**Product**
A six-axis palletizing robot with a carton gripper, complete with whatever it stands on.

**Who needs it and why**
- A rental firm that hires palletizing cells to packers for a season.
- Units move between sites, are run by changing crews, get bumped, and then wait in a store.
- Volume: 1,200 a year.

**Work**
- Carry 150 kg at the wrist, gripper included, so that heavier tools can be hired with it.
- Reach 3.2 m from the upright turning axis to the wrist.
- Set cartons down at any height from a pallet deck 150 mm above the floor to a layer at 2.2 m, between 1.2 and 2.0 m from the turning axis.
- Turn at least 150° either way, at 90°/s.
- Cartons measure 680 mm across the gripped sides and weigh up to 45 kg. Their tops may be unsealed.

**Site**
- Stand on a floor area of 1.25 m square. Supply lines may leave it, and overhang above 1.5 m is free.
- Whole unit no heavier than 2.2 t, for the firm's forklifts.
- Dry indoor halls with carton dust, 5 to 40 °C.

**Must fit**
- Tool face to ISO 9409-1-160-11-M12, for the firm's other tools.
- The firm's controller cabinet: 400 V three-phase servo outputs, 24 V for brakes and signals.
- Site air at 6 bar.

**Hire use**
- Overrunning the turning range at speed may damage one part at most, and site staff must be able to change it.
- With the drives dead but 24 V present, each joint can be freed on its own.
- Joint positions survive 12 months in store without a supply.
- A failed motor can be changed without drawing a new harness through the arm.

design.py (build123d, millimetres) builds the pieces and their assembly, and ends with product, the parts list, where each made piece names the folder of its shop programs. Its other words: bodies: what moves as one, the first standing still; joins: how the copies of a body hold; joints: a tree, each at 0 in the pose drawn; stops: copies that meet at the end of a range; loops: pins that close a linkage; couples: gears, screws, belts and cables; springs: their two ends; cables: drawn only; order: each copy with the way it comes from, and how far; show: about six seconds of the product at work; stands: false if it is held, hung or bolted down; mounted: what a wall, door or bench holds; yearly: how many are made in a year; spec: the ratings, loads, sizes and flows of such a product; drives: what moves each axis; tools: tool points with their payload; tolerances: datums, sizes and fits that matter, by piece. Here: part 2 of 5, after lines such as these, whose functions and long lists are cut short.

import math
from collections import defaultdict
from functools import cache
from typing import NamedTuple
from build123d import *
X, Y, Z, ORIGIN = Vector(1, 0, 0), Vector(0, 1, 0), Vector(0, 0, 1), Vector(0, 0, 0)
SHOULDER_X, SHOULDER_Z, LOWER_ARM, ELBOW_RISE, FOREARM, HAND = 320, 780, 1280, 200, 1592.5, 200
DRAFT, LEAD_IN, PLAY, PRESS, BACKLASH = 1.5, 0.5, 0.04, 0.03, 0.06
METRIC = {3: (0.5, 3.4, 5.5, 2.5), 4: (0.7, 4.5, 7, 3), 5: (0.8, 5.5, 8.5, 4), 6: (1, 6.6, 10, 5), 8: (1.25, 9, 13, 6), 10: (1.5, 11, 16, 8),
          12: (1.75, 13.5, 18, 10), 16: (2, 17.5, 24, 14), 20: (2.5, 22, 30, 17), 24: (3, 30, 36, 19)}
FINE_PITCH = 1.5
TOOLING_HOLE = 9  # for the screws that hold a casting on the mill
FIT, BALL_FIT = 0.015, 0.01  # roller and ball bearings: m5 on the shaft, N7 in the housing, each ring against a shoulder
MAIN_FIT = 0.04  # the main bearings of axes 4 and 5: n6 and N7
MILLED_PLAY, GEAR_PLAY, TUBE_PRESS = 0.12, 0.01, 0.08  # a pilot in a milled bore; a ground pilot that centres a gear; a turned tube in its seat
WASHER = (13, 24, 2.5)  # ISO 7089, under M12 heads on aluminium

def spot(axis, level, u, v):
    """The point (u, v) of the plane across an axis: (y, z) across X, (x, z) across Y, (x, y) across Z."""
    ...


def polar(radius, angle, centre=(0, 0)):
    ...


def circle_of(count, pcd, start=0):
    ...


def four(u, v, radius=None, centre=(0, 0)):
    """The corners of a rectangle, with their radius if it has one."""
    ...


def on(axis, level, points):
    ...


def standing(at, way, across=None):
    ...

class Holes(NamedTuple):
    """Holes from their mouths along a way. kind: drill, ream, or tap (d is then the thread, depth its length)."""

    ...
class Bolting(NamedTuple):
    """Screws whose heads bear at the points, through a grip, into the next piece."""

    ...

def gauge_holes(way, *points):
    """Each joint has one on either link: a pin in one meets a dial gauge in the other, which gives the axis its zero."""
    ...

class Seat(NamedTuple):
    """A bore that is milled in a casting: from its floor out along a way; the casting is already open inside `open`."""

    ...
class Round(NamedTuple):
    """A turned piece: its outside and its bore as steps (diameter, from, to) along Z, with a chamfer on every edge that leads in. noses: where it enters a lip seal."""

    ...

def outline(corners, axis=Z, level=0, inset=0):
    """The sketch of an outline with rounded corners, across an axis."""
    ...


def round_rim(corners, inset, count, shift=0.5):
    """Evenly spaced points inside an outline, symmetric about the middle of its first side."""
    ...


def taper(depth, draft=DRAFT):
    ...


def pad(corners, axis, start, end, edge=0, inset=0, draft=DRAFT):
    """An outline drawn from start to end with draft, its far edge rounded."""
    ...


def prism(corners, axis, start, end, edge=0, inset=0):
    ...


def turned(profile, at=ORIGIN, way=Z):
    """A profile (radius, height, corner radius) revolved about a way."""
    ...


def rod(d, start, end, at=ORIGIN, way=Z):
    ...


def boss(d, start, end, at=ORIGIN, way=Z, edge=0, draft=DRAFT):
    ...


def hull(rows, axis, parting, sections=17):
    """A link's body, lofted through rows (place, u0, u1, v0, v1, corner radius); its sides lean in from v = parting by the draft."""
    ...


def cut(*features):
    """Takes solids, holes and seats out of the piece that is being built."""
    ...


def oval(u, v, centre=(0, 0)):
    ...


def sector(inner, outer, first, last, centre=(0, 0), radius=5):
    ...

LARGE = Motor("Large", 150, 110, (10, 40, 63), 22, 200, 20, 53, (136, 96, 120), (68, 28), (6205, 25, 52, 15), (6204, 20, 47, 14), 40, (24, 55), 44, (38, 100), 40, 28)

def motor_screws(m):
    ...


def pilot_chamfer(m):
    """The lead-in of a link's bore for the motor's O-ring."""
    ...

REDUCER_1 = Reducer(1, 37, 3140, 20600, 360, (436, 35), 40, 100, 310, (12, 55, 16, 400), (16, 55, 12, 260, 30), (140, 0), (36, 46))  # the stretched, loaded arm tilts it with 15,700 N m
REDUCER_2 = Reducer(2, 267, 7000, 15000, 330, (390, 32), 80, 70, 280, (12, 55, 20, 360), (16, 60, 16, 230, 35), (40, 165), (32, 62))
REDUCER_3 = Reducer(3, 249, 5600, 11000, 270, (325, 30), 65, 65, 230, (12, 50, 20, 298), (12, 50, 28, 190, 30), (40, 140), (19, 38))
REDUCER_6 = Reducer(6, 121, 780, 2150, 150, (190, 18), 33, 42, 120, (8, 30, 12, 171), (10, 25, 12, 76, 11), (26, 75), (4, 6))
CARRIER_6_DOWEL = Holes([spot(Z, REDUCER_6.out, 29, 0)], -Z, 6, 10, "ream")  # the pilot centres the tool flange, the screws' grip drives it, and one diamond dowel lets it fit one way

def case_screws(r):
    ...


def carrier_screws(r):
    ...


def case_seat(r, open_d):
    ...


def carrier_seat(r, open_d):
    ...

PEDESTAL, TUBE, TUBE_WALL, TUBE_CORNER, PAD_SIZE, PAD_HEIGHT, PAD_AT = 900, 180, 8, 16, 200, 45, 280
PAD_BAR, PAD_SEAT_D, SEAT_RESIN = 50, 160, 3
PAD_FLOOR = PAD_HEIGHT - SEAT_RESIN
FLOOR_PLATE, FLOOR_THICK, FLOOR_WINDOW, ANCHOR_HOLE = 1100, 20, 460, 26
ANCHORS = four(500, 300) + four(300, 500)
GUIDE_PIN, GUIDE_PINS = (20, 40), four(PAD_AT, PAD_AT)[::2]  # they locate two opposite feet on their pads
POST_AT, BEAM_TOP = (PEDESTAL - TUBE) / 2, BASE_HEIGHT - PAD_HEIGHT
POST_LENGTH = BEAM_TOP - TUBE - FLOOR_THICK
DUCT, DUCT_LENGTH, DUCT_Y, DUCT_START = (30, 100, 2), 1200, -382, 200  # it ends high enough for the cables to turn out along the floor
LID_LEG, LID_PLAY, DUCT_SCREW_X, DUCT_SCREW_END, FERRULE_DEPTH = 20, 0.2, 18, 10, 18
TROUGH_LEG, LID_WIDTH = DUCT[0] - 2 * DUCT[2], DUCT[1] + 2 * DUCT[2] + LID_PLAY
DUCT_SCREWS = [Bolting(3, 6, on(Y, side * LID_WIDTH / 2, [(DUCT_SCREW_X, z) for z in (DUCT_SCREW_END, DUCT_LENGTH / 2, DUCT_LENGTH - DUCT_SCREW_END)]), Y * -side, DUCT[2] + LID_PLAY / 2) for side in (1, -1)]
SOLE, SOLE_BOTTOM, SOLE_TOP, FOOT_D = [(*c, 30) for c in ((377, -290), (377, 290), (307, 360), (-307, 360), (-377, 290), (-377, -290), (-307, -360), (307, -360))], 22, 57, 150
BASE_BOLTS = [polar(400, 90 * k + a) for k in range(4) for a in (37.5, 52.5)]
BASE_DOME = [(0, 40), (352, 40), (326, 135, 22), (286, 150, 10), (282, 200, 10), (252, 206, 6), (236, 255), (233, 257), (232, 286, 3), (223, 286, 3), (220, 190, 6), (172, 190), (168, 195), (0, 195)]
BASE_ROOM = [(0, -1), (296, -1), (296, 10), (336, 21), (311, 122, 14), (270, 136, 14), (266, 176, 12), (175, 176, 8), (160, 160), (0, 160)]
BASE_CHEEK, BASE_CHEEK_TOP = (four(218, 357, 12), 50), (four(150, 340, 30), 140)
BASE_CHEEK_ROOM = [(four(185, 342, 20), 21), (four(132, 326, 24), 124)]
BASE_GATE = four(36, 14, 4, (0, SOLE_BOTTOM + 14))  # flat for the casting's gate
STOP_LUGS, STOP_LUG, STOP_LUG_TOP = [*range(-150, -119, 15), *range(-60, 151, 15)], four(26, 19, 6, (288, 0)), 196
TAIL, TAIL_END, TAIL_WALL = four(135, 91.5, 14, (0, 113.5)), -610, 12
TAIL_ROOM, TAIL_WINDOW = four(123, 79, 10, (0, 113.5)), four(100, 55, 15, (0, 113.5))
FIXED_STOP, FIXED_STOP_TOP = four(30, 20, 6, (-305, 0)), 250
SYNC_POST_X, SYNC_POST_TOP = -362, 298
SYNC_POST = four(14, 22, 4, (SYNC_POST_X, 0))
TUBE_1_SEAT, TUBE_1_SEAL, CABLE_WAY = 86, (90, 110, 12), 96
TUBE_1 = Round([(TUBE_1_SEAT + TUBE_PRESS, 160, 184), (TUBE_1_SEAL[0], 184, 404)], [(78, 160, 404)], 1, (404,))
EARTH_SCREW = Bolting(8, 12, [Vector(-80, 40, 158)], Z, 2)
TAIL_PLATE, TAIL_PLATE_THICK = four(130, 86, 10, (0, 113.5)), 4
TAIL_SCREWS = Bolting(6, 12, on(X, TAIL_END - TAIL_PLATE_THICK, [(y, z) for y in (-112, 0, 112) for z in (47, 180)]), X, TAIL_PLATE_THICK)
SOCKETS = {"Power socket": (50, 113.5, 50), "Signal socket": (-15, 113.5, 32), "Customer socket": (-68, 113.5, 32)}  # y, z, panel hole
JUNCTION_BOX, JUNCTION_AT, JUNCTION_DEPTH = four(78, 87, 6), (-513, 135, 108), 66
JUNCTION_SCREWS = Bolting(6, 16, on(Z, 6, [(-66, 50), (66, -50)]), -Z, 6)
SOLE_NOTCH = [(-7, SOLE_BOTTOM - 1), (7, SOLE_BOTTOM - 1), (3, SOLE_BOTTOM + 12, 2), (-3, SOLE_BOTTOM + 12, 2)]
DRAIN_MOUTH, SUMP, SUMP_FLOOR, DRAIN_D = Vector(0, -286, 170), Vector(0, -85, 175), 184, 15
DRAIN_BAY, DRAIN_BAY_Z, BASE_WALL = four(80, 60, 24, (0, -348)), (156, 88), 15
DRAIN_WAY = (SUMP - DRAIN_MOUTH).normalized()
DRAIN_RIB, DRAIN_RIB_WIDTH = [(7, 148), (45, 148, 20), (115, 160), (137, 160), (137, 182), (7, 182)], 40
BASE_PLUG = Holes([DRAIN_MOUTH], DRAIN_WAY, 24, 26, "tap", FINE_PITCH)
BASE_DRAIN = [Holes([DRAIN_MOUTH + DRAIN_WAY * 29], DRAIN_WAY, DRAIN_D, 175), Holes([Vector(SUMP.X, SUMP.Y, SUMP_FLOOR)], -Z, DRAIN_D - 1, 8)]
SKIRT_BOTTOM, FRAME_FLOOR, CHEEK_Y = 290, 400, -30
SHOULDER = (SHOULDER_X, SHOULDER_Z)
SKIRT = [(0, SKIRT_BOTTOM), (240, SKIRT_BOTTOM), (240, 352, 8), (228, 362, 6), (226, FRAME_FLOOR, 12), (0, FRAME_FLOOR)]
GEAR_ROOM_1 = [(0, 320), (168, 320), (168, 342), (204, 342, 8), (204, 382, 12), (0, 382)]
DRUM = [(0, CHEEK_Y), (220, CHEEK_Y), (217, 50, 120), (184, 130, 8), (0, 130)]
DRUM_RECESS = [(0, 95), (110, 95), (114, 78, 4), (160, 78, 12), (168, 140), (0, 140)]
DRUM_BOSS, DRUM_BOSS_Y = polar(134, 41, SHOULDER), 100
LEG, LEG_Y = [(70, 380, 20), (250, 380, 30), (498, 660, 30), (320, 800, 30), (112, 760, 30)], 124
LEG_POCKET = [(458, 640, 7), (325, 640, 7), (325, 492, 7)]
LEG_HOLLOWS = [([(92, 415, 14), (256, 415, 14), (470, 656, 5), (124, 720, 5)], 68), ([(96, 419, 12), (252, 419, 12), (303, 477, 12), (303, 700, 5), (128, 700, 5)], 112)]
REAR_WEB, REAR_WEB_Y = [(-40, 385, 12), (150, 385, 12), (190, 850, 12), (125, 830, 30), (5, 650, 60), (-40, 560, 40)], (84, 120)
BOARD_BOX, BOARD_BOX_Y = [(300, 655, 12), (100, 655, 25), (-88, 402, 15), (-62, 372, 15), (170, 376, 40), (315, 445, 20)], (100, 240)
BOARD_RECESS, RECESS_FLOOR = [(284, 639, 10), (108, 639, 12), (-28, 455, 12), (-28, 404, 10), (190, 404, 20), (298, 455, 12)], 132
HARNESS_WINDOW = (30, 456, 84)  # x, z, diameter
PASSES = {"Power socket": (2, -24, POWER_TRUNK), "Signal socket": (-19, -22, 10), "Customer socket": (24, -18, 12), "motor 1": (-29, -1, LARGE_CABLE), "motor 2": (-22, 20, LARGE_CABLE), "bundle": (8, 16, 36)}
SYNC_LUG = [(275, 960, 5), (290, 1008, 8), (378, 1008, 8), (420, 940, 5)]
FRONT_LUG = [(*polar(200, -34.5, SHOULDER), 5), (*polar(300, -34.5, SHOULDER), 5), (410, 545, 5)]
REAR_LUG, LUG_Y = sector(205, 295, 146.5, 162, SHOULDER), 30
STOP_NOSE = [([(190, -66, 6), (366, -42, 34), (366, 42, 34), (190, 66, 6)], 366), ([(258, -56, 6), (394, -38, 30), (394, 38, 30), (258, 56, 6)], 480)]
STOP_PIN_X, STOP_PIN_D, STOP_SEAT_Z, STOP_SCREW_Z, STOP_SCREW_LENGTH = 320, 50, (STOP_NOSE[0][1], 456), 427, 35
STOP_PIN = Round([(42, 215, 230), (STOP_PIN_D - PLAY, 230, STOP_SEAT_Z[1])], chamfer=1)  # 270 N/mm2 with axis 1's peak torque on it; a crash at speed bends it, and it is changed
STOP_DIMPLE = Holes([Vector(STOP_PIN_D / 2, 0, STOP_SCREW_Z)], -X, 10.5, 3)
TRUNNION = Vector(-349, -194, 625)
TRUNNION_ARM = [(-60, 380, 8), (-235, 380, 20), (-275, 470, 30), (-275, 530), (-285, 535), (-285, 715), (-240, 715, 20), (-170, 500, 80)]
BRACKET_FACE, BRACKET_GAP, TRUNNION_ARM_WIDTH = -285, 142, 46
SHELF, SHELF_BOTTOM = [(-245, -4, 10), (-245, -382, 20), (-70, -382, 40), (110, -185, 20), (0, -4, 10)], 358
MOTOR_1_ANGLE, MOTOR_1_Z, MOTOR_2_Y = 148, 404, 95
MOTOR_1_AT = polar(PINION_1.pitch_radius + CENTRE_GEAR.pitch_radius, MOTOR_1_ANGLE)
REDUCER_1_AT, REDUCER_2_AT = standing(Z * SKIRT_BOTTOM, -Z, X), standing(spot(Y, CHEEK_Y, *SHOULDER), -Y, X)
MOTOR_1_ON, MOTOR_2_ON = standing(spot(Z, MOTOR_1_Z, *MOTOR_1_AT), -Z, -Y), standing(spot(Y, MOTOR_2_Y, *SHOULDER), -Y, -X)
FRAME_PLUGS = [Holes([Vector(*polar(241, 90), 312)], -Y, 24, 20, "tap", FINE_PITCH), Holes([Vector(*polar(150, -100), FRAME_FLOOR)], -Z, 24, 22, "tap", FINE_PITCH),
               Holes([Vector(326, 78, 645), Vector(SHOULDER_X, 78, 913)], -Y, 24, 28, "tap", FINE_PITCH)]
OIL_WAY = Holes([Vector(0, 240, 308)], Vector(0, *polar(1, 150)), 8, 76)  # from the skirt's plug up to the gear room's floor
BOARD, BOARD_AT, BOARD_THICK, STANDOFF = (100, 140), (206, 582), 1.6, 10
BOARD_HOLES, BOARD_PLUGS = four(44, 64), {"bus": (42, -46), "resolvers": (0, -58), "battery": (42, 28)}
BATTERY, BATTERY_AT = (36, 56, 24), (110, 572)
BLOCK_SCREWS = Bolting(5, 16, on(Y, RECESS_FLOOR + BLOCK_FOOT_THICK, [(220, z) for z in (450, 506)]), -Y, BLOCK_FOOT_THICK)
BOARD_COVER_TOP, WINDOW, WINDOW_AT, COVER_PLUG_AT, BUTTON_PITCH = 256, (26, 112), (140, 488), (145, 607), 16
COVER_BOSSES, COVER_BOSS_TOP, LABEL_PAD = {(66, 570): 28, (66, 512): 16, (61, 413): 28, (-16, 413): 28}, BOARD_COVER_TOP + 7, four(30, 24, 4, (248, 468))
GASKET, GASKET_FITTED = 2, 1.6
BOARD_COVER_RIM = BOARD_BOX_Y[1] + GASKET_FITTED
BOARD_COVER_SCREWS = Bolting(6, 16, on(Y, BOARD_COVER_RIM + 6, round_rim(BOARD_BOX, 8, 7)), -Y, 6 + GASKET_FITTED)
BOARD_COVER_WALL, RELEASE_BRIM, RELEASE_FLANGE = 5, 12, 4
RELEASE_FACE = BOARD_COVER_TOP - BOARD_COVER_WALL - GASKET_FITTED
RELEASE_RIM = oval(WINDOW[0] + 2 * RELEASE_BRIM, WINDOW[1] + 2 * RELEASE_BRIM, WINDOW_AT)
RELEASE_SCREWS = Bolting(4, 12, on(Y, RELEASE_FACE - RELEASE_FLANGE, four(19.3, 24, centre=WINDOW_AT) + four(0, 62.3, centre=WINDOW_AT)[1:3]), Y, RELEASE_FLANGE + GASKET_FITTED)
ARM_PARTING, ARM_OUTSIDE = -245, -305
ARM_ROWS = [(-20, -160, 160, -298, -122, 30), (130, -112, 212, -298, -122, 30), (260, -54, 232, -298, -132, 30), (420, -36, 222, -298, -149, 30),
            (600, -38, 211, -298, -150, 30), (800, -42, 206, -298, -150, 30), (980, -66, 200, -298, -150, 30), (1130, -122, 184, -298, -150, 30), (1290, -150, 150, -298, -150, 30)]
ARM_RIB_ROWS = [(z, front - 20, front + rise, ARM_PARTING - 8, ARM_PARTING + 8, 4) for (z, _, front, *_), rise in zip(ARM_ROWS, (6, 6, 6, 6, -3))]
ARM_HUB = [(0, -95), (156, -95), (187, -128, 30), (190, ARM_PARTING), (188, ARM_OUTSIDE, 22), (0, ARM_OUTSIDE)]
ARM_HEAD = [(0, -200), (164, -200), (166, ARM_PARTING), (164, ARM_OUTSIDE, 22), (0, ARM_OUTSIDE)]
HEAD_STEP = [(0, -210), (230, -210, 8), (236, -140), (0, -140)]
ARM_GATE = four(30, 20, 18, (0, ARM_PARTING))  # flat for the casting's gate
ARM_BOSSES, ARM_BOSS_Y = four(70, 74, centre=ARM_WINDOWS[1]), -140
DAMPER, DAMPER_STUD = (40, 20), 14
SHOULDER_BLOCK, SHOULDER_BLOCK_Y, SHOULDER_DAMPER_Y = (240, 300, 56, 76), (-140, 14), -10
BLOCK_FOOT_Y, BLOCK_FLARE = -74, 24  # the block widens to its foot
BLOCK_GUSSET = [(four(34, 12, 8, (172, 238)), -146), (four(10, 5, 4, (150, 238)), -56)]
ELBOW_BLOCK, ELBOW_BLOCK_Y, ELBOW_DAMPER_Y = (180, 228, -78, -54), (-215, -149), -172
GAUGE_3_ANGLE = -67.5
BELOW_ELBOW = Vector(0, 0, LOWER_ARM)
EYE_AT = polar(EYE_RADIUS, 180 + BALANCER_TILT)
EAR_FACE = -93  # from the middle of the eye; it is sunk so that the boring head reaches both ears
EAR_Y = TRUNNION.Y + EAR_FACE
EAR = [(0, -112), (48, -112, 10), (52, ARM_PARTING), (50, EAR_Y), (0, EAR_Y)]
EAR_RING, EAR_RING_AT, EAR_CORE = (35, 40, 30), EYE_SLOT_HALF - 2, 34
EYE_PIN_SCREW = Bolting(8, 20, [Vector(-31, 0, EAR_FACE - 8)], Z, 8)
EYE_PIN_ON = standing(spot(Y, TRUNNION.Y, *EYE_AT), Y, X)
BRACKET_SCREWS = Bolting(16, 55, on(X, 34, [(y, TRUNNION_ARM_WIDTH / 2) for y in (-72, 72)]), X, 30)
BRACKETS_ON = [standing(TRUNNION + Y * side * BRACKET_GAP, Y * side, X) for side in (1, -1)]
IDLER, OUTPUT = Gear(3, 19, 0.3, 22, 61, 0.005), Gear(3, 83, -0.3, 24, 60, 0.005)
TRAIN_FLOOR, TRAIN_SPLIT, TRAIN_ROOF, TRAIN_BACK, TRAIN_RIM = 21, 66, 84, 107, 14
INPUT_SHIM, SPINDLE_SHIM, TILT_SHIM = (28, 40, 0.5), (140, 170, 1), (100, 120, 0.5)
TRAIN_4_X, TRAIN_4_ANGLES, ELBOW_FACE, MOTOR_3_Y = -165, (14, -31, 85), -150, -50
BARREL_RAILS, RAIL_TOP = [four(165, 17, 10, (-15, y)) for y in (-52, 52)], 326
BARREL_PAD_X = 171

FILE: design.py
LOAD_HOLES = Holes(on(Z, RAIL_TOP, [(x, y) for x in (-110, 80) for y in (-52, 52)]), -Z, 12, 16, "tap")
GEAR_CASE_4, GEAR_CASE_FRONT = [(-147, 110, 70), (-70, 52, 70), (338, 52, 50), (338, 272, 50), (20, 368, 110), (-147, 330, 75)], -172
ELBOW_DRUM = [(0, ELBOW_FACE), (170, ELBOW_FACE), (170, -112, 10), (152, -98, 10), (150, MOTOR_3_Y - 6, 24), (0, MOTOR_3_Y - 6)]
ELBOW_ROOM = [(0, -90), (118, -90), (115, -80, 4), (0, -80)]
ELBOW_LUGS, ELBOW_LUG_Y, LUG_ROOT = [(172, 226, 23, 52), (172, 226, 72, 95)], (-192, -95), 144  # 140 N/mm2 at the root with axis 3's peak torque
SEAT_WALL = 12  # between reducer 3's seat and the barrel's room
SYNC_EARS, SYNC_EAR_Y = [(160, 204, a - 6, a + 6) for a in (-30, -150)], (-134, -114)
EAR_WEB = [polar(150, -33), (*polar(200, -33), 4), polar(164, -64)]  # it runs from the front ear back into the drum
REDUCER_3_AT, MOTOR_3_ON = standing(Y * ELBOW_FACE, -Y, X), standing(Y * MOTOR_3_Y, -Y, X)
# Drain and filler of gearboxes 3 and 4
ELBOW_PLUGS = Holes(on(Y, MOTOR_3_Y - 6, [(0, -98), (-94, 35)]), -Y, 24, 28, "tap", FINE_PITCH)
GEAR_CASE_PLUGS = Holes(on(X, TRAIN_4_X - TRAIN_BACK, [(272, 88), (16, 318)]), X, 24, 16, "tap", FINE_PITCH)
CLIP_HOLES = [Holes([spot(X, 88, *polar(118.2, a, (0, ELBOW_RISE)))], -spot(X, 0, *polar(1, a)), 6, 6, "tap") for a in (16, 33)]
# Axis 4, along the forearm
SPINDLE_BEARING, SPINDLE_SEAL, REAR_BEARING_X, FRONT_BEARING_X = (140, 190, 32), (200, 230, 15), -85, 143
SPINDLE_END = REAR_BEARING_X - SPINDLE_SHIM[2]
SLEEVE_SPIGOT, SLEEVE_GROOVE, TUBE_HEAD, TUBE_GROOVE = 94, SPINDLE_END + 3.5, 83, 19.5  # an O-ring on each keeps the oil from the cables
SPINDLE = Round([(140 + MAIN_FIT, SPINDLE_END, -50), (138, -50, 140), (140 + MAIN_FIT, 140, 175), (156, 175, 189), (200, 189, 205), (140 - MILLED_PLAY, 205, 209)],
                [(SLEEVE_SPIGOT, SPINDLE_END, SPINDLE_END + 11), (90, SPINDLE_END + 11, 209)], 1)
SLEEVE = Round([(140 - GEAR_PLAY, -192, -100), (156, -100, SPINDLE_END), (SLEEVE_SPIGOT - GEAR_PLAY, SPINDLE_END, SPINDLE_END + 10)], [(TUBE_HEAD, -192, -180), (80, -180, SPINDLE_END + 10)], 1)
SLEEVE_SCREWS = Bolting(12, 140, on(Z, -207, circle_of(8, 115)), Z, SPINDLE_END + 207)
GEAR_4_BLANK = Round([(OUTPUT.tip, OUTPUT.start, OUTPUT.end)], [(140, OUTPUT.start, 27), (55, 27, 42), (210, 42, OUTPUT.end)])
TUBE_4, TUBE_SEAL = Round([(TUBE_HEAD - 0.1, 16, 27), (55 + TUBE_PRESS, 27, 42), (55, 42, 110)], [(48, 16, 110)], noses=(110,)), (55, 72, 8)
ALONG_X = standing(ORIGIN, X, Y)

# Forearm
FOREARM_START, FOREARM_END = 205, 675
FOREARM_SKIN = [(0, FOREARM_START), (100, FOREARM_START), (100, 208), (110, 208, 2), (110, 240, 8), (90, 275, 60), (88, 560, 40), (97, 590, 20), (99, 651, 4), (111, 651, 3), (111, FOREARM_END), (0, FOREARM_END)]
FOREARM_ROOM = [(0, 200), (66, 200), (66, 224), (40, 224), (40, 236), (72, 236, 5), (80, 285, 30), (78, 640, 20), (70, 655), (70, 680), (0, 680)]
FOREARM_SCREWS = Bolting(10, 35, on(Z, 189, circle_of(12, 176, 15)), Z, 16)  # the spindle is bolted on, since the lathe takes 300 mm
WRIST_SCREWS = Bolting(10, 40, on(X, 652, circle_of(12, 198, 15)), X, 23)
WRIST_DOWELS = Holes(on(X, FOREARM_END, circle_of(2, 198)), -X, 10, 13, "ream")
HATCH, HATCH_X, HATCH_Y, HATCH_THICK = (160, 84), 400, 92, 2
HATCH_SCREWS = Bolting(5, 10, on(Y, HATCH_Y + HATCH_THICK, four(66, 15, centre=(HATCH_X, 0))), -Y, HATCH_THICK)
FOREARM_BOSS_X = 545

# Wrist, from its centre: rows are x, right and left y, lower and upper z, corner radius
WRIST_START = FOREARM_END - FOREARM
WRIST_ROWS = [(-900, -86, 86, -86, 86, 82), (-690, -86, 86, -86, 86, 82), (-600, -102, 104, -92, 92, 76), (-520, -132, 134, -106, 106, 66),
              (-430, -152, 143, -117, 117, 54), (-320, -160, 143, -122, 122, 44), (-200, -160, 143, -122, 122, 36), (-110, -160, 143, -100, 100, 36)]
WRIST_ROOM_ROWS = [(-885, -76, 76, -76, 76, 72), (-690, -77, 77, -77, 77, 73), (-590, -90, 95, -83, 83, 66), (-500, -122, 124, -99, 99, 52), (-400, -92, 130, -109, 109, 42), (-258, -92, 130, -112, 112, 34)]
WRIST_FLANGE = [(0, WRIST_START), (111, WRIST_START), (111, -892, 4), (84, -888), (0, -888)]
FORK, FORK_BOSS, CABLE_FLOOR, CABLE_RIM, CABLE_COVER_TOP, TILT_HALF = 102, 85, 114, 150, 184, 82
FREE_CHEEK, FREE_CHEEK_Y = four(190, 130, centre=(-52, 0)), 124  # the left cheek is 22 thick where it stands free
LEFT_CHEEK = [(-528, -66, 45), (-340, -110, 300), (-150, -113, 500), (102, -101, 99), (102, 101, 99), (-150, 113, 500), (-340, 110, 300), (-528, 66, 45)]
RIGHT_CHEEK = [(-420, -70, 50), (-240, -126, 200), (146, -157, 143), (146, 157, 143), (-240, 126, 200), (-420, 70, 50)]
CROTCH = [(200, -170), (200, 170), (-282, 170), (-139, 0, 45), (-282, -170)]
TRAIN_5_ANGLES, MOTOR_5_TURN = (6, -31, 33), 45
TRAIN_5 = standing(Y * -FORK, -Y, -X)
# Each cheek has a deep-groove ball bearing: the gear's force gives it no thrust, so the fork's spring only has to hold a preload of 1.5 kN
TILT_BEARING, TILT_SEAL, TILT_BEARING_Y, LEFT_HUB = (100, 150, 24), (100, 120, 12), 99, 206
TILT_TRACK_STEP, TILT_TRACK_END = 0.2, TILT_BEARING_Y - 1  # the seals' tracks are thinner than the seats, and pass the bearings untouched
TILT_TRACK, TILT_JOURNAL = TILT_SEAL[0] - TILT_TRACK_STEP, TILT_BEARING[0] + MAIN_FIT
OUTER_SEAL, OUTER_SEAL_Y = (115, 150, 12), 137  # the left bearing is packed with grease between its two seals
GEAR_CAP, GEAR_CAP_Z, GEAR_5_FLOOR, GEAR_5_CIRCLE, TILT_FACE = (100, 10), 55, 34, 76, TILT_HALF - FORK  # the cap keeps the oil from the gear's bore, screws and dowels
GEAR_5_BLANK = Round([(50 - PLAY, TILT_FACE - 4, TILT_FACE), (TILT_TRACK, TILT_FACE, TILT_TRACK_END - FORK), (TILT_JOURNAL, TILT_TRACK_END - FORK, TRAIN_FLOOR),
                      (114, TRAIN_FLOOR, OUTPUT.start), (OUTPUT.tip, OUTPUT.start, OUTPUT.end)],
                     [(26, TILT_FACE - 4, GEAR_5_FLOOR), (GEAR_CAP[0], GEAR_5_FLOOR, GEAR_CAP_Z), (210, GEAR_CAP_Z, OUTPUT.end)], noses=(TILT_FACE,))
GEAR_5_SCREWS = Bolting(10, 70, on(Z, GEAR_5_FLOOR, circle_of(4, GEAR_5_CIRCLE, 30) + circle_of(4, GEAR_5_CIRCLE, 60)), -Z, GEAR_5_FLOOR - TILT_FACE)
GEAR_5_DOWELS = Holes(on(Z, TILT_FACE, circle_of(4, GEAR_5_CIRCLE)), -Z, 10, 26, "ream")  # reamed through gear and housing as a marked pair; alone they carry the peak torque at 200 N/mm2
TILT_RING_END = TILT_BEARING_Y + TILT_BEARING[2]
CABLE_PLUG, CABLE_PLUG_Y = (9, 40, 15), 105
TILT_TRUNNION = Round([(50 - PLAY, 78, TILT_HALF), (TILT_TRACK, TILT_HALF, TILT_TRACK_END), (TILT_JOURNAL, TILT_TRACK_END, TILT_RING_END + TILT_SHIM[2]), (OUTER_SEAL[0], TILT_RING_END + TILT_SHIM[2], 131)],
                      [(CABLE_PLUG[1], 78, 131)], 1, (TILT_HALF,))
TRUNNION_SCREWS = Bolting(10, 65, on(Z, 131, circle_of(4, 76, 45)), -Z, 49)
ALONG_Y = standing(ORIGIN, Y, X)
CABLE_COVER_RIM = CABLE_RIM + GASKET_FITTED
CABLE_COVER_SCREWS = Bolting(6, 16, on(Y, CABLE_COVER_RIM + 6, round_rim(LEFT_CHEEK, 8, 12)), -Y, 6 + GASKET_FITTED)
CABLE_GASKET_WINDOW = [(-513, -54, 30), (-338, -95, 285), (-150, -98, 485), (87, -87, 84), (87, 87, 84), (-150, 98, 485), (-338, 95, 285), (-513, 54, 30)]
NECK_BOSSES, NECK_BOSS, NECK_BOSS_Y = [(-556, z) for z in (-74, 74)], (44, 26), 120
NECK_HOLES = Holes(on(Y, NECK_BOSS_Y, [(x + u, z) for x, z in NECK_BOSSES for u in (-9, 9)]), -Y, 8, 10, "tap")
COVER_HOLES = [Holes(on(Y, CABLE_COVER_TOP, [(x, z) for z in (-36, 36)]), -Y, d, 12, "tap") for x, d in ((-164, 16), (-130, 8))]
WRIST_PLUG = Holes([Vector(-360, -209, 0)], Y, 24, 16, "tap", FINE_PITCH)

# Tilt housing and tool flange
MOTOR_6_X, REDUCER_6_X, TILT_BACK = 78, 128, -62
TILT_BODY, TILT_TUNNEL, MOTOR_6_SEAT = four(78, 66, 22), four(57, 57, 17), four(56.5, 56.5, 31.5)
TILT_DRUM = [(0, 60), (66, 60), (96, 92, 12), (96, REDUCER_6_X), (0, REDUCER_6_X)]
TILT_CABLE_WAY = four(13, 14, 6, (59, 0))
# Motor 6 has a gland and a lead of its own. The lead's slim plug passes the cable way and the trunnion, and is mated under the wrist's cable cover
LEAD_PLUG, LEAD_SOCKET, LEAD_SOCKET_RISE = (19, 42), (36, 24, 34), 24
LEAD_SOCKET_ON = standing((-132, FREE_CHEEK_Y, 52), Y, spot(Y, 0, *polar(1, -20)))
# Between plug and trunnion the lead lies in loose turns round axis 5, which open and close like a clock spring as the hand tilts
COIL_RADIUS, COIL_PITCH, COIL_TURNS, COIL_START = 58, 10, 2, 137
TILT_PLUGS = [Holes([spot(X, 97, *polar(TILT_DRUM[3][0], a))], -spot(X, 0, *polar(1, a)), 10, 24, "tap", 1) for a in (-55, 125)]  # drain and filler of gearbox 6
REDUCER_6_AT, MOTOR_6_ON = standing(X * REDUCER_6_X, X, Y), standing(X * MOTOR_6_X, X, Y)
FLANGE_FACE = HAND - REDUCER_6_X
FLANGE_FLOOR = REDUCER_6.out + REDUCER_6.carrier_screws[4]  # the screws' heads leave 9 of the centring recess free
TOOL_FLANGE = Round([(150, 38, 46), (200, 46, FLANGE_FACE)], [(REDUCER_6.carrier, 38, REDUCER_6.out), (40, REDUCER_6.out, FLANGE_FLOOR), (100, FLANGE_FLOOR, FLANGE_FACE)], 1)  # ISO 9409-1-160-11-M12
FLANGE_DOWEL = CARRIER_6_DOWEL._replace(way=Z, depth=FLANGE_FLOOR - REDUCER_6.out + 2)
TOOL_DOWEL, *TOOL_HOLES = circle_of(12, 160, 90)
TOOL_SCREWS = Bolting(12, 35, on(Z, FLANGE_FACE + 16 + WASHER[2], TOOL_HOLES), -Z, 16 + WASHER[2])
TOOL_THREAD = 18

# Carton clamp: Z is up and the tool flange's face is z = 0
DECK_TOP, DECK_THICK, PLATE_THICK, LINING = -140, 15, 20, 4
DECK_UNDER = DECK_TOP - DECK_THICK
SPACER_SPIGOT, SPACER_END, DECK_PILOT = 7, FLANGE_FACE - DECK_TOP, (60, 14)
SPACER = Round([(100 - PLAY, FLANGE_FACE - SPACER_SPIGOT, FLANGE_FACE), (198, FLANGE_FACE, FLANGE_FACE + 16), (120, FLANGE_FACE + 16, SPACER_END), (DECK_PILOT[0] - PLAY, SPACER_END, SPACER_END + DECK_PILOT[1])],
               [(50, FLANGE_FACE - SPACER_SPIGOT, SPACER_END + DECK_PILOT[1])], 1)
SPACER_TO_CLAMP = Pos(0, 0, FLANGE_FACE) * standing(ORIGIN, -Z, -Y)
FIXED_Y, JAW_Y, DECK_END, CYLINDER_BACK = -370, 400, 440, -120
DECK = [(215, FIXED_Y, 3), (215, DECK_END, 3), (-215, DECK_END, 3), (-215, FIXED_Y, 3)]
DECK_WINDOW = four(110, 130, 30, (0, 250))
DECK_SEAT, DECK_CIRCLE = Seat(Z * (DECK_UNDER - 0.5), Z, DECK_PILOT[0], DECK_THICK + 0.5, DECK_PILOT[0], 1), 90
# Uneven, so the deck fits one way, and reamed through deck and spacer as a marked pair; alone they carry axis 6's peak torque at 180 N/mm2
DECK_DOWELS = Holes(on(Z, DECK_TOP, [polar(DECK_CIRCLE / 2, a) for a in (30, 150)]), Z, 12, 13, "ream")
FIXED_PLATE = [(228, DECK_TOP, 6), (-228, DECK_TOP, 6), (-212, -290, 100), (-212, -710, 30), (212, -710, 30), (212, -290, 100)]
JAW_PLATE = four(255, 255, 12, (0, -455))
LINING_PAD = four(195, 180, 20, (0, -515))
ANGLE, ANGLE_WALL, ANGLE_LENGTH = 120, 10, 400
RAIL_X, RAIL_ENDS, RAIL, CARRIAGE, GUIDE_HEIGHT, CARRIAGE_Y = 170, (100, 440), (23, 22), (48, 104.6), 40, 335  # size 25 profile rail
CYLINDER_X, CYLINDER_Z, STROKE = 100, -240, 160
CYLINDER, CYLINDER_BORE, CYLINDER_ROD, CYLINDER_LENGTH = 54, 40, 16, 105 + STROKE  # ISO 15552
ROD_THREAD, ROD_COUPLING = (12, 1.25, 24), (32, 55)  # the rails guide the jaw, so each rod pulls it through a floating coupling
ROD_SHOULDER = JAW_Y - ANGLE_WALL - ROD_COUPLING[1]
JAW_TOP = DECK_UNDER - GUIDE_HEIGHT
DECK_SCREWS = Bolting(12, 40, on(Z, DECK_UNDER - WASHER[2], circle_of(6, DECK_CIRCLE)), Z, DECK_THICK + WASHER[2])
FIXED_ANGLE_SCREWS = Bolting(8, 25, on(Z, DECK_UNDER - ANGLE_WALL, four(150, 35, centre=(0, FIXED_Y + 65))), Z, ANGLE_WALL)
CYLINDER_ANGLE_SCREWS = Bolting(8, 25, on(Z, DECK_UNDER - ANGLE_WALL, four(150, 35, centre=(0, CYLINDER_BACK - 65))), Z, ANGLE_WALL)
FIXED_PLATE_SCREWS = Bolting(8, 20, on(Y, FIXED_Y + ANGLE_WALL, [(x, DECK_UNDER - z) for x in (-170, 0, 170) for z in (30, 100)]), -Y, ANGLE_WALL)
JAW_PLATE_SCREWS = Bolting(8, 20, on(Y, JAW_Y - ANGLE_WALL, [(x, JAW_TOP - z) for x in (-170, 0, 170) for z in (30, 100)]), Y, ANGLE_WALL)
RAIL_SCREWS = Bolting(6, 25, on(Z, DECK_UNDER - 13, [(0, y) for y in range(120, 440, 60)]), Z, 13)
CARRIAGE_SCREWS = Bolting(6, 16, on(Z, JAW_TOP - ANGLE_WALL, four(17.5, 25, centre=(0, CARRIAGE_Y))), Z, ANGLE_WALL)
CYLINDER_SCREWS = Bolting(6, 20, on(Y, CYLINDER_BACK - ANGLE_WALL, four(19, 19, centre=(0, CYLINDER_Z))), Y, ANGLE_WALL)
RAILS_ON, CYLINDERS_ON = [Pos(x, 0, 0) for x in (RAIL_X, -RAIL_X)], [Pos(x, 0, 0) for x in (CYLINDER_X, -CYLINDER_X)]
PORTS_Y = (CYLINDER_BACK + 16, CYLINDER_BACK + CYLINDER_LENGTH - 16)
SENSOR_AT = (222, -605)
VALVE, VALVE_AT = (90, 110, 76), (150, 20)
SERVICE_PLATE, SERVICE_THICK = [(110, -160, 6), (165, -190, 20), (190, -300, 15), (250, -300, 15), (295, -230, 15), (270, -140, 30), (255, -30, 15), (150, -30, 15), (110, -110, 15)], 4
SERVICE_SCREWS = Bolting(6, 16, on(Y, DECK_END + SERVICE_THICK, [(x, DECK_TOP - DECK_THICK / 2) for x in (130, 200)]), -Y, SERVICE_THICK)
REGULATOR, REGULATOR_AT, DISTRIBUTOR, DISTRIBUTOR_AT = (60, 56, 60), (188, -82), (36, 110, 18), (242, -148)

# Harness brackets and conduit holders
TAB, TAB_THICK, TAB_HOLE, TAB_RISE, GROMMET_BORE = (40, 66, 80), 3, 44, 48, 36
TAB_SCREWS = Bolting(6, 12, on(Z, TAB_THICK, [(26, y) for y in (-20, 20)]), -Z, TAB_THICK)
FRAME_TAB = standing((85, -130, FRAME_FLOOR), Z, (0.6, -0.8, 0))
ARM_TABS = [standing((0, -126, 60), -Y, -Z), standing((0, -239, LOWER_ARM - 56), -Y, Z)]
ELBOW_TAB = standing((BARREL_PAD_X, 0, RAIL_TOP + 6), Z, Y)
CONDUIT_ARM_X, CONDUIT_ARM_Y, CONDUIT_ARM_THICK = -106, -FORK - TRAIN_BACK, 10
CONDUIT_ARM = four(38, 146, 15, (CONDUIT_ARM_X, 160))
CONDUIT_ARM_SCREWS = Bolting(8, 20, on(Y, CONDUIT_ARM_Y - CONDUIT_ARM_THICK, [(CONDUIT_ARM_X, z) for z in (38, 88)]), Y, CONDUIT_ARM_THICK)
WRIST_TAB = standing((CONDUIT_ARM_X - 26, CONDUIT_ARM_Y - CONDUIT_ARM_THICK, 266), -Y, X)
COUPLING, COUPLING_AT = (36, 60, 40), (104, -10)
COUPLING_ON = standing(spot(Y, MOTOR_3_Y - 6, *COUPLING_AT), Y, -X)


# Pedestal


def box_tube(width, depth, wall, corner):
    return outline(four(width / 2, depth / 2, corner)) - outline(four(width / 2, depth / 2, corner), inset=wall)


def make_floor_plate():
    with BuildPart() as plate:
        with BuildSketch():
            RectangleRounded(FLOOR_PLATE, FLOOR_PLATE, 40)
            RectangleRounded(FLOOR_WINDOW, FLOOR_WINDOW, 40, mode=Mode.SUBTRACT)
            with Locations(*ANCHORS):
                Circle(ANCHOR_HOLE / 2, mode=Mode.SUBTRACT)
            with Locations(*four(POST_AT, POST_AT)):  # vents of the posts
                Circle(ANCHOR_HOLE / 2, mode=Mode.SUBTRACT)
        extrude(amount=FLOOR_THICK)
    return plate.part


def make_post():
    with BuildPart() as post:
        extrude(box_tube(TUBE, TUBE, TUBE_WALL, TUBE_CORNER), POST_LENGTH, dir=Z)
    return post.part


def make_beam():
    with BuildPart() as beam:
        extrude(box_tube(TUBE, TUBE, TUBE_WALL, TUBE_CORNER), PEDESTAL / 2 + 1, dir=Z, both=True)
        for end in (1, -1):
            split(bisect_by=Plane((0, 0, end * POST_AT), z_dir=(1, 0, -end)))
    return beam.part


PAD_THREADS = Holes([Vector(x - PAD_AT, y - PAD_AT, PAD_FLOOR) for x, y in BASE_BOLTS[:2]], -Z, 24, PAD_FLOOR + 6, "tap")
PAD_PIN_HOLE = Holes([Z * PAD_FLOOR], -Z, GUIDE_PIN[0], GUIDE_PIN[1] / 2 + 1, "ream")
PAD_SEAT = Seat(Z * PAD_FLOOR, Z, PAD_SEAT_D, PAD_BAR - PAD_FLOOR, 0)
PAD_TOOLING = Holes(on(Z, PAD_BAR, four(84, 84)), -Z, TOOLING_HOLE, PAD_BAR + 2)  # they also hold the pads on the welding jig


def make_mounting_pad():
    with BuildPart() as plate:
        with BuildSketch():
            Rectangle(PAD_SIZE, PAD_SIZE)
        extrude(amount=PAD_BAR)
        cut(PAD_SEAT, PAD_TOOLING, PAD_THREADS, PAD_PIN_HOLE)
    return plate.part


def channel(back, width, leg):
    """The section of a bent trough, with its back at an x and its legs toward the sign of `leg`."""
    t = DUCT[2]
    inside, tips = back + math.copysign(t, leg), back + leg
    half = [(back, width / 2, 2 * t), (tips, width / 2), (tips, width / 2 - t), (inside, width / 2 - t, t)]
    return half + [(x, -y, *r) for x, y, *r in half[::-1]]


def make_cable_duct():
    return plate_of(channel(0, DUCT[1], TROUGH_LEG), Z, 0, DUCT_LENGTH, *(row.through(DUCT[2] + 1) for row in DUCT_SCREWS))


def make_duct_lid():
    return plate_of(channel(DUCT[0], LID_WIDTH, -LID_LEG), Z, 0, DUCT_LENGTH, *(row.clear for row in DUCT_SCREWS))


def lathed(piece, *features):
    with BuildPart() as body:
        revolve(piece.section(), Axis.Z)
        cut(*features)
    return body.part


def plate_of(corners, axis, start, end, *features):
    with BuildPart() as plate:
        extrude(outline(corners, axis, start), end - start, dir=axis)
        cut(*features)
    return plate.part


def casting(skin, room, *features):
    with BuildPart() as body:
        add(skin)
        cut(room)
        cut(*features)
    return body.part


# Base

JUNCTION_ON = standing(JUNCTION_AT, Y, -X)
BASE_SEATS = [carrier_seat(REDUCER_1, 190).at(REDUCER_1_AT), Seat(Z * 159, Z, TUBE_1_SEAT, 25, TUBE_1_SEAT, 1)]
BASE_BOLT_HOLES = [Seat(spot(Z, SOLE_TOP + 1, *p), -Z, METRIC[24][1], SOLE_TOP + 1, METRIC[24][1]) for p in BASE_BOLTS]
BASE_TOOLING = [Holes(on(Z, SOLE_TOP, four(355, 165)), -Z, TOOLING_HOLE, 38)]

BASE_HOLES = [carrier_screws(REDUCER_1).at(REDUCER_1_AT).clear, TAIL_SCREWS.through(TAIL_WALL + 2), JUNCTION_SCREWS.at(JUNCTION_ON).through(TAIL_WALL + 2), BASE_PLUG, *BASE_DRAIN, EARTH_SCREW.tapped,
              Holes(on(Z, 0, GUIDE_PINS), Z, GUIDE_PIN[0], GUIDE_PIN[1] / 2 + 2, "ream"), gauge_holes(-Z, (SYNC_POST_X, 0, SYNC_POST_TOP))]


@cache
def base_skin():
    with BuildPart() as base:
        add(pad(SOLE, Z, SOLE_BOTTOM, SOLE_TOP, 5))
        add([turned(BASE_DOME), prism(BASE_GATE, X, 360, SOLE[0][0] + 1)])
        loft([outline(corners, Z, z) for corners, z in (BASE_CHEEK, BASE_CHEEK_TOP)], ruled=True)
        add([boss(FOOT_D, SOLE_BOTTOM, 0, Vector(*p), draft=10) for p in four(PAD_AT, PAD_AT)])
        add([Rot(0, 0, angle) * pad(STOP_LUG, Z, 125, STOP_LUG_TOP, draft=2) for angle in STOP_LUGS])
        add(prism(TAIL, X, -250, TAIL_END))
        add([pad(FIXED_STOP, Z, 195, FIXED_STOP_TOP, 3), pad(SYNC_POST, Z, 195, SYNC_POST_TOP)])
        cut(pad(DRAIN_BAY, Z, *DRAIN_BAY_Z, 6, draft=8))
        cut(boss(196, 196, SUMP_FLOOR, draft=15), *(prism(SOLE_NOTCH, Y, side * 351, side * 362) for side in (1, -1)))
    return base.part


@cache
def base_room():
    with BuildPart() as room:
        add(turned(BASE_ROOM))
        loft([outline(corners, Z, z) for corners, z in BASE_CHEEK_ROOM], ruled=True)
        add(prism(TAIL_ROOM, X, -300, TAIL_END + TAIL_WALL))
        add(prism(TAIL_WINDOW, X, -230, TAIL_END - 1))
        cut(pad(DRAIN_BAY, Z, DRAIN_BAY_Z[0], DRAIN_BAY_Z[1] - BASE_WALL, 6 + BASE_WALL, -BASE_WALL, 8))
        cut(standing((DRAIN_MOUTH.X, DRAIN_MOUTH.Y, 0), Z, (DRAIN_WAY.X, DRAIN_WAY.Y, 0)) * prism(DRAIN_RIB, Y, -DRAIN_RIB_WIDTH / 2, DRAIN_RIB_WIDTH / 2))
    return room.part


def make_base():
    return casting(base_skin(), base_room(), *BASE_SEATS, *BASE_BOLT_HOLES, *BASE_TOOLING, *BASE_HOLES)


def make_connector_plate():
    return plate_of(TAIL_PLATE, X, TAIL_END - TAIL_PLATE_THICK, TAIL_END, TAIL_SCREWS.clear, *(rod(d, TAIL_END - 5, TAIL_END, Vector(0, y, z), X) for y, z, d in SOCKETS.values()))


def make_protection_tube():
    return lathed(TUBE_1)


# Frame


def unit_screws(size, m=4, length=12):
    """The two screws in the ears of a small bought unit that stands on z = 0."""
    return Bolting(m, length, on(Z, 4, [(0, side * (size[1] / 2 + 7)) for side in (1, -1)]), -Z, 4)


BOARD_ON, BATTERY_ON = (standing(spot(Y, RECESS_FLOOR, *at), Y, across) for at, across in ((BOARD_AT, -Z), (BATTERY_AT, -X)))
MOTOR_1_PAD = four(78, 78, 17, MOTOR_1_AT)
FRAME_SEATS = [case_seat(REDUCER_1, 330).at(REDUCER_1_AT), case_seat(REDUCER_2, 290).at(REDUCER_2_AT),
               Seat(Z * 66, -Z, LARGE.pilot, 66, 40).at(MOTOR_1_ON), Seat(Z * 34, -Z, LARGE.pilot, 34, LARGE.pilot, 1).at(MOTOR_2_ON)]
TUBE_SEAL_SEAT = Seat(Z * 394, -Z, TUBE_1_SEAL[1], TUBE_1_SEAL[2], CABLE_WAY, 1)
STOP_PIN_SEAT = Seat(Vector(STOP_PIN_X, 0, STOP_SEAT_Z[1]), -Z, STOP_PIN_D, STOP_SEAT_Z[1] - STOP_SEAT_Z[0], 0)
FRAME_TOOLING = [Holes(on(Z, FRAME_FLOOR, [(-215, -140), (-215, -290), (-130, -290), (-50, -290)]), -Z, TOOLING_HOLE, 46),
                 Holes(on(Y, LUG_Y, [polar(255, -40, SHOULDER), polar(265, 151, SHOULDER)]), -Y, TOOLING_HOLE, 62)]
FRAME_HOLES = [case_screws(REDUCER_1).at(REDUCER_1_AT).tapped, case_screws(REDUCER_2).at(REDUCER_2_AT).tapped,
               motor_screws(LARGE).at(MOTOR_1_ON).tapped, motor_screws(LARGE).at(MOTOR_2_ON).tapped, *(BRACKET_SCREWS.at(at).tapped for at in BRACKETS_ON),
               BOARD_COVER_SCREWS.tapped, TAB_SCREWS.at(FRAME_TAB).tapped, Holes(on(Z, 0, BOARD_HOLES), -Z, 3, 8, "tap").at(BOARD_ON),
               BLOCK_SCREWS.tapped, unit_screws(BATTERY).at(BATTERY_ON).tapped, *FRAME_PLUGS, OIL_WAY,
               Holes([Vector(STOP_PIN_X + 63, 0, STOP_SCREW_Z)], -X, 10, 44, "tap"), Holes([Vector(345, LUG_Y, 1001), spot(Y, DRUM_BOSS_Y, *DRUM_BOSS)], -Y, 8, 12, "tap"),
               gauge_holes(X, (-SKIRT[1][0], 0, 320)), gauge_holes(-Z, (SHOULDER_X, 0, SYNC_LUG[1][1]))]


@cache
def frame_skin():
    shoulder = spot(Y, 0, *SHOULDER)
    with BuildPart() as frame:
        add(turned(DRUM, shoulder, Y))
        add(pad(LEG, Y, CHEEK_Y, LEG_Y, 10))
        add(pad(REAR_WEB, Y, *REAR_WEB_Y, 8))
        add([prism(lug, Y, CHEEK_Y, LUG_Y) for lug in (SYNC_LUG, FRONT_LUG, REAR_LUG)])
        cut(pad(LEG_POCKET, Y, 140, 84, draft=3), *(pad(hollow, Y, CHEEK_Y - 1, floor) - boss(402, CHEEK_Y - 2, 120, shoulder, Y, draft=-1) for hollow, floor in LEG_HOLLOWS))
        add(pad(BOARD_BOX, Y, *BOARD_BOX_Y, inset=-taper(BOARD_BOX_Y[1] - BOARD_BOX_Y[0])))
        cut(turned(DRUM_RECESS, shoulder, Y) - prism(BOARD_BOX, Y, 110, 150, inset=-8))
        add(boss(44, 76, DRUM_BOSS_Y, spot(Y, 0, *DRUM_BOSS), Y, 3, 5))
        add(turned(SKIRT))
        loft([outline(corners, Z, z) for corners, z in STOP_NOSE], ruled=True)
        add(prism(SHELF, Z, FRAME_FLOOR, SHELF_BOTTOM, 8))
        add([prism(TRUNNION_ARM, Y, TRUNNION.Y + side * BRACKET_GAP, TRUNNION.Y + side * (BRACKET_GAP + TRUNNION_ARM_WIDTH)) for side in (1, -1)])
        cut(prism(MOTOR_1_PAD, Z, FRAME_FLOOR, 760, inset=-5))
        add(prism(MOTOR_1_PAD, Z, MOTOR_1_Z, 345, 10))
        add(boss(132, FRAME_FLOOR, FRAME_FLOOR + 2, draft=45))  # collar round the cable way
    return frame.part


@cache
def frame_room():
    x, z, d = HARNESS_WINDOW
    with BuildPart() as room:
        add(turned(GEAR_ROOM_1))
        cut(*(boss(20, 0, 31, p, -Z, 3) for p in motor_screws(LARGE).at(MOTOR_1_ON).tapped.points))  # these bosses keep motor 1's threads out of the oil
        add(Seat(Z * 370, Z, CABLE_WAY, MOTOR_1_Z - 370, CABLE_WAY, 3).solids())
        add(rod(STOP_PIN_D - 6, STOP_SEAT_Z[0] - 4, STOP_SEAT_Z[1] - 3, X * STOP_PIN_X))
        add(rod(22, STOP_SEAT_Z[1] - 5, STOP_NOSE[1][1] + 12, X * (STOP_PIN_X - 10)))  # vents the pin's seat into the leg's hollow
        add(boss(300, 40, 62, spot(Y, 0, *SHOULDER), Y, 8))
        add(pad(BOARD_RECESS, Y, BOARD_BOX_Y[1] + 4, RECESS_FLOOR, 4, draft=1))
        add(rod(d, REAR_WEB_Y[0] - 1, RECESS_FLOOR + 6, Vector(x, 0, z), Y))
    return room.part


def make_frame():
    return casting(frame_skin(), frame_room(), *FRAME_SEATS, MOTOR_1_ON * pilot_chamfer(LARGE), TUBE_SEAL_SEAT, STOP_PIN_SEAT, *FRAME_TOOLING, *FRAME_HOLES)


def make_stop_pin():
    return lathed(STOP_PIN, STOP_DIMPLE)


def harness_seal_skin():
    with BuildPart() as plug:
        add(boss(HARNESS_WINDOW[2] + 8, 0, 3, edge=1.5, draft=5))
        add(boss(HARNESS_WINDOW[2] + 3.4, 0, -8, edge=2, draft=2))
    return plug.part


def harness_seal_room():
    return Compound([boss(d + 0.2, -8, 3, Vector(u, v), draft=0.5) for u, v, d in PASSES.values()])


def make_harness_seal():
    """It is slit to each hole when the harness is laid in, and the bundle is sleeved where it passes"""
    return casting(harness_seal_skin(), harness_seal_room())


class Dish(NamedTuple):
    """A cast cover: a flat flange, and a crown with sloping sides that is scalloped round the screws."""

    corners: list
    axis: Vector
    rim: float
    top: float
    slope: float
    edge: float
    wall: float
    screws: Bolting

    @property
    def up(self):
        return math.copysign(1, self.top - self.rim)

    def skin(self):
        flange = self.rim + self.up * self.screws.grip
        with BuildPart() as cover:
            add(pad(self.corners, self.axis, flange, self.top, self.edge, 1, self.slope))
            add([boss(17, abs(self.top - flange), 0, p, -self.screws.way, draft=3) for p in self.screws.points], mode=Mode.SUBTRACT)
            add(pad(self.corners, self.axis, self.rim, flange, draft=3))
        return cover.part

    def room(self):
        with BuildPart() as room:
            add(pad(self.corners, self.axis, self.rim, self.top - self.up * self.wall, 0, self.wall + 3, self.slope))
            add([boss(19 + 2 * self.wall, abs(self.top - self.rim), -self.screws.grip, p, -self.screws.way, draft=3) for p in self.screws.points], mode=Mode.SUBTRACT)
        return room.part


BOARD_COVER = Dish(BOARD_BOX, Y, BOARD_COVER_RIM, BOARD_COVER_TOP, 10, 3, BOARD_COVER_WALL, BOARD_COVER_SCREWS._replace(grip=6))
BOARD_COVER_HOLES = [BOARD_COVER_SCREWS.clear, RELEASE_SCREWS.tapped, Holes([spot(Y, BOARD_COVER_TOP, *COVER_PLUG_AT)], -Y, 24, 18, "tap", FINE_PITCH)]
COVER_BOSS_HOLES = Holes(on(Y, COVER_BOSS_TOP, COVER_BOSSES), -Y, 6, 6, "tap")


def board_cover_skin():
    with BuildPart() as cover:
        add(BOARD_COVER.skin())
        add([boss(d, BOARD_COVER_TOP - 1, COVER_BOSS_TOP, spot(Y, 0, *at), Y, 2, 8) for at, d in COVER_BOSSES.items()])
        add(pad(LABEL_PAD, Y, BOARD_COVER_TOP - 1, BOARD_COVER_TOP + 1.5, draft=20))
        add(pad(oval(*WINDOW, WINDOW_AT), Y, BOARD_COVER_TOP, BOARD_COVER_TOP + 10, 2, -11, 8))
        cut(pad(oval(*WINDOW, WINDOW_AT), Y, BOARD_COVER_TOP + 10, BOARD_COVER_TOP - BOARD_COVER.wall, inset=-3, draft=10))
    return cover.part


def board_cover_room():
    with BuildPart() as room:
        add(BOARD_COVER.room())
        cut(boss(42, 253, 245, spot(Y, 0, *COVER_PLUG_AT), Y, draft=3))
    return room.part


def make_board_cover():
    return casting(board_cover_skin(), board_cover_room(), *BOARD_COVER_HOLES, COVER_BOSS_HOLES)


def make_board_cover_gasket():
    ends = BOARD_BOX_Y[1], BOARD_BOX_Y[1] + GASKET
    return plate_of(BOARD_BOX, Y, *ends, prism(BOARD_RECESS, Y, *ends), BOARD_COVER_SCREWS.clear)


def make_release_gasket():
    ends = RELEASE_FACE, RELEASE_FACE + GASKET
    return plate_of(RELEASE_RIM, Y, *ends, prism(oval(*WINDOW, WINDOW_AT), Y, *ends), RELEASE_SCREWS.clear._replace(depth=RELEASE_FLANGE + GASKET))


def make_measurement_board():
    with BuildPart() as board:
        with BuildSketch():
            Rectangle(*BOARD)
            with Locations(*BOARD_HOLES):
                Circle(1.6, mode=Mode.SUBTRACT)
        extrude(amount=BOARD_THICK)
    return board.part


# Lower arm


def damper_seats(block, levels, level, centre=(0, 0)):
    """Where a damper stands on each drafted flank of a stop block."""
    inner, outer, *angles = block
    seats = []
    for angle, side in zip(angles, (-1, 1)):
        out = spot(Y, 0, *polar(1, angle + 90 * side))
        at = spot(Y, level, *polar((inner + outer) / 2, angle, centre)) - out * taper(level - levels[0])
        seats.append(standing(at, out + Y * taper(1)))
    return seats


DAMPERS_ON = damper_seats(SHOULDER_BLOCK, SHOULDER_BLOCK_Y, SHOULDER_DAMPER_Y) + damper_seats(ELBOW_BLOCK, ELBOW_BLOCK_Y, ELBOW_DAMPER_Y, (0, LOWER_ARM))
CARRIER_2_AT, CARRIER_3_AT = standing(Y * CHEEK_Y, -Y, X), Pos(BELOW_ELBOW) * REDUCER_3_AT
ARM_SEATS = [carrier_seat(REDUCER_2, 150).at(CARRIER_2_AT), carrier_seat(REDUCER_3, 130).at(CARRIER_3_AT)]
EAR_SEATS = [Seat(Z * -EAR_RING_AT, -Z, 42, -EAR_FACE - EAR_RING_AT, 42, 1).at(EYE_PIN_ON), Seat(Z * (EAR_RING_AT + EAR_RING[2]), -Z, EAR_RING[1] - FIT, EAR_RING[2], EAR_CORE).at(EYE_PIN_ON)]
ARM_TOOLING = [Holes([Vector(0, -126, 0), Vector(0, -239, LOWER_ARM)], Y, TOOLING_HOLE, 22)]
ARM_HOLES = [carrier_screws(REDUCER_2).at(CARRIER_2_AT).clear, carrier_screws(REDUCER_3).at(CARRIER_3_AT).clear, EYE_PIN_SCREW.at(EYE_PIN_ON).tapped,
             *(Holes([ORIGIN], -Z, 8, DAMPER_STUD + 3, "tap").at(at) for at in DAMPERS_ON), *(TAB_SCREWS.at(at).through(20) for at in ARM_TABS),
             Holes(on(Y, ARM_BOSS_Y, ARM_BOSSES), -Y, 8, 12, "tap"),
             gauge_holes(-Y, *on(Y, SHOULDER_BLOCK_Y[1], [polar(r, 72) for r in (258, 274)]), spot(Y, ELBOW_BLOCK_Y[1], *polar(204, GAUGE_3_ANGLE, (0, LOWER_ARM))))]
PLUG_LIP = 6


@cache
def lower_arm_skin():
    with BuildPart() as arm:
        add(hull(ARM_ROWS, Z, ARM_PARTING))
        add(hull(ARM_RIB_ROWS, Z, ARM_PARTING))
        add([turned(ARM_HUB, way=Y), turned(ARM_HEAD, BELOW_ELBOW, Y)])
        add([turned(EAR, spot(Y, 0, *EYE_AT), Y), prism(ARM_GATE, Z, -180, -191)])
        cut(turned(HEAD_STEP, BELOW_ELBOW, Y), boss(112, ARM_OUTSIDE - 1, EAR_Y, spot(Y, 0, *EYE_AT), Y, draft=25))
        add([pad(sector(*SHOULDER_BLOCK, radius=9), Y, *SHOULDER_BLOCK_Y), pad(sector(*ELBOW_BLOCK, (0, LOWER_ARM)), Y, *ELBOW_BLOCK_Y)])
        add(pad(sector(*SHOULDER_BLOCK, radius=9), Y, BLOCK_FOOT_Y, SHOULDER_BLOCK_Y[0] - 8, inset=3, draft=-BLOCK_FLARE))
        loft([outline(corners, Y, y) for corners, y in BLOCK_GUSSET], ruled=True)
        add([boss(30, -156, ARM_BOSS_Y, spot(Y, 0, *p), Y, 2, 10) for p in ARM_BOSSES])
        cut(boss(156, -94, -108, way=Y, draft=15), boss(136, -209, -222, BELOW_ELBOW, Y, draft=15))
    return arm.part
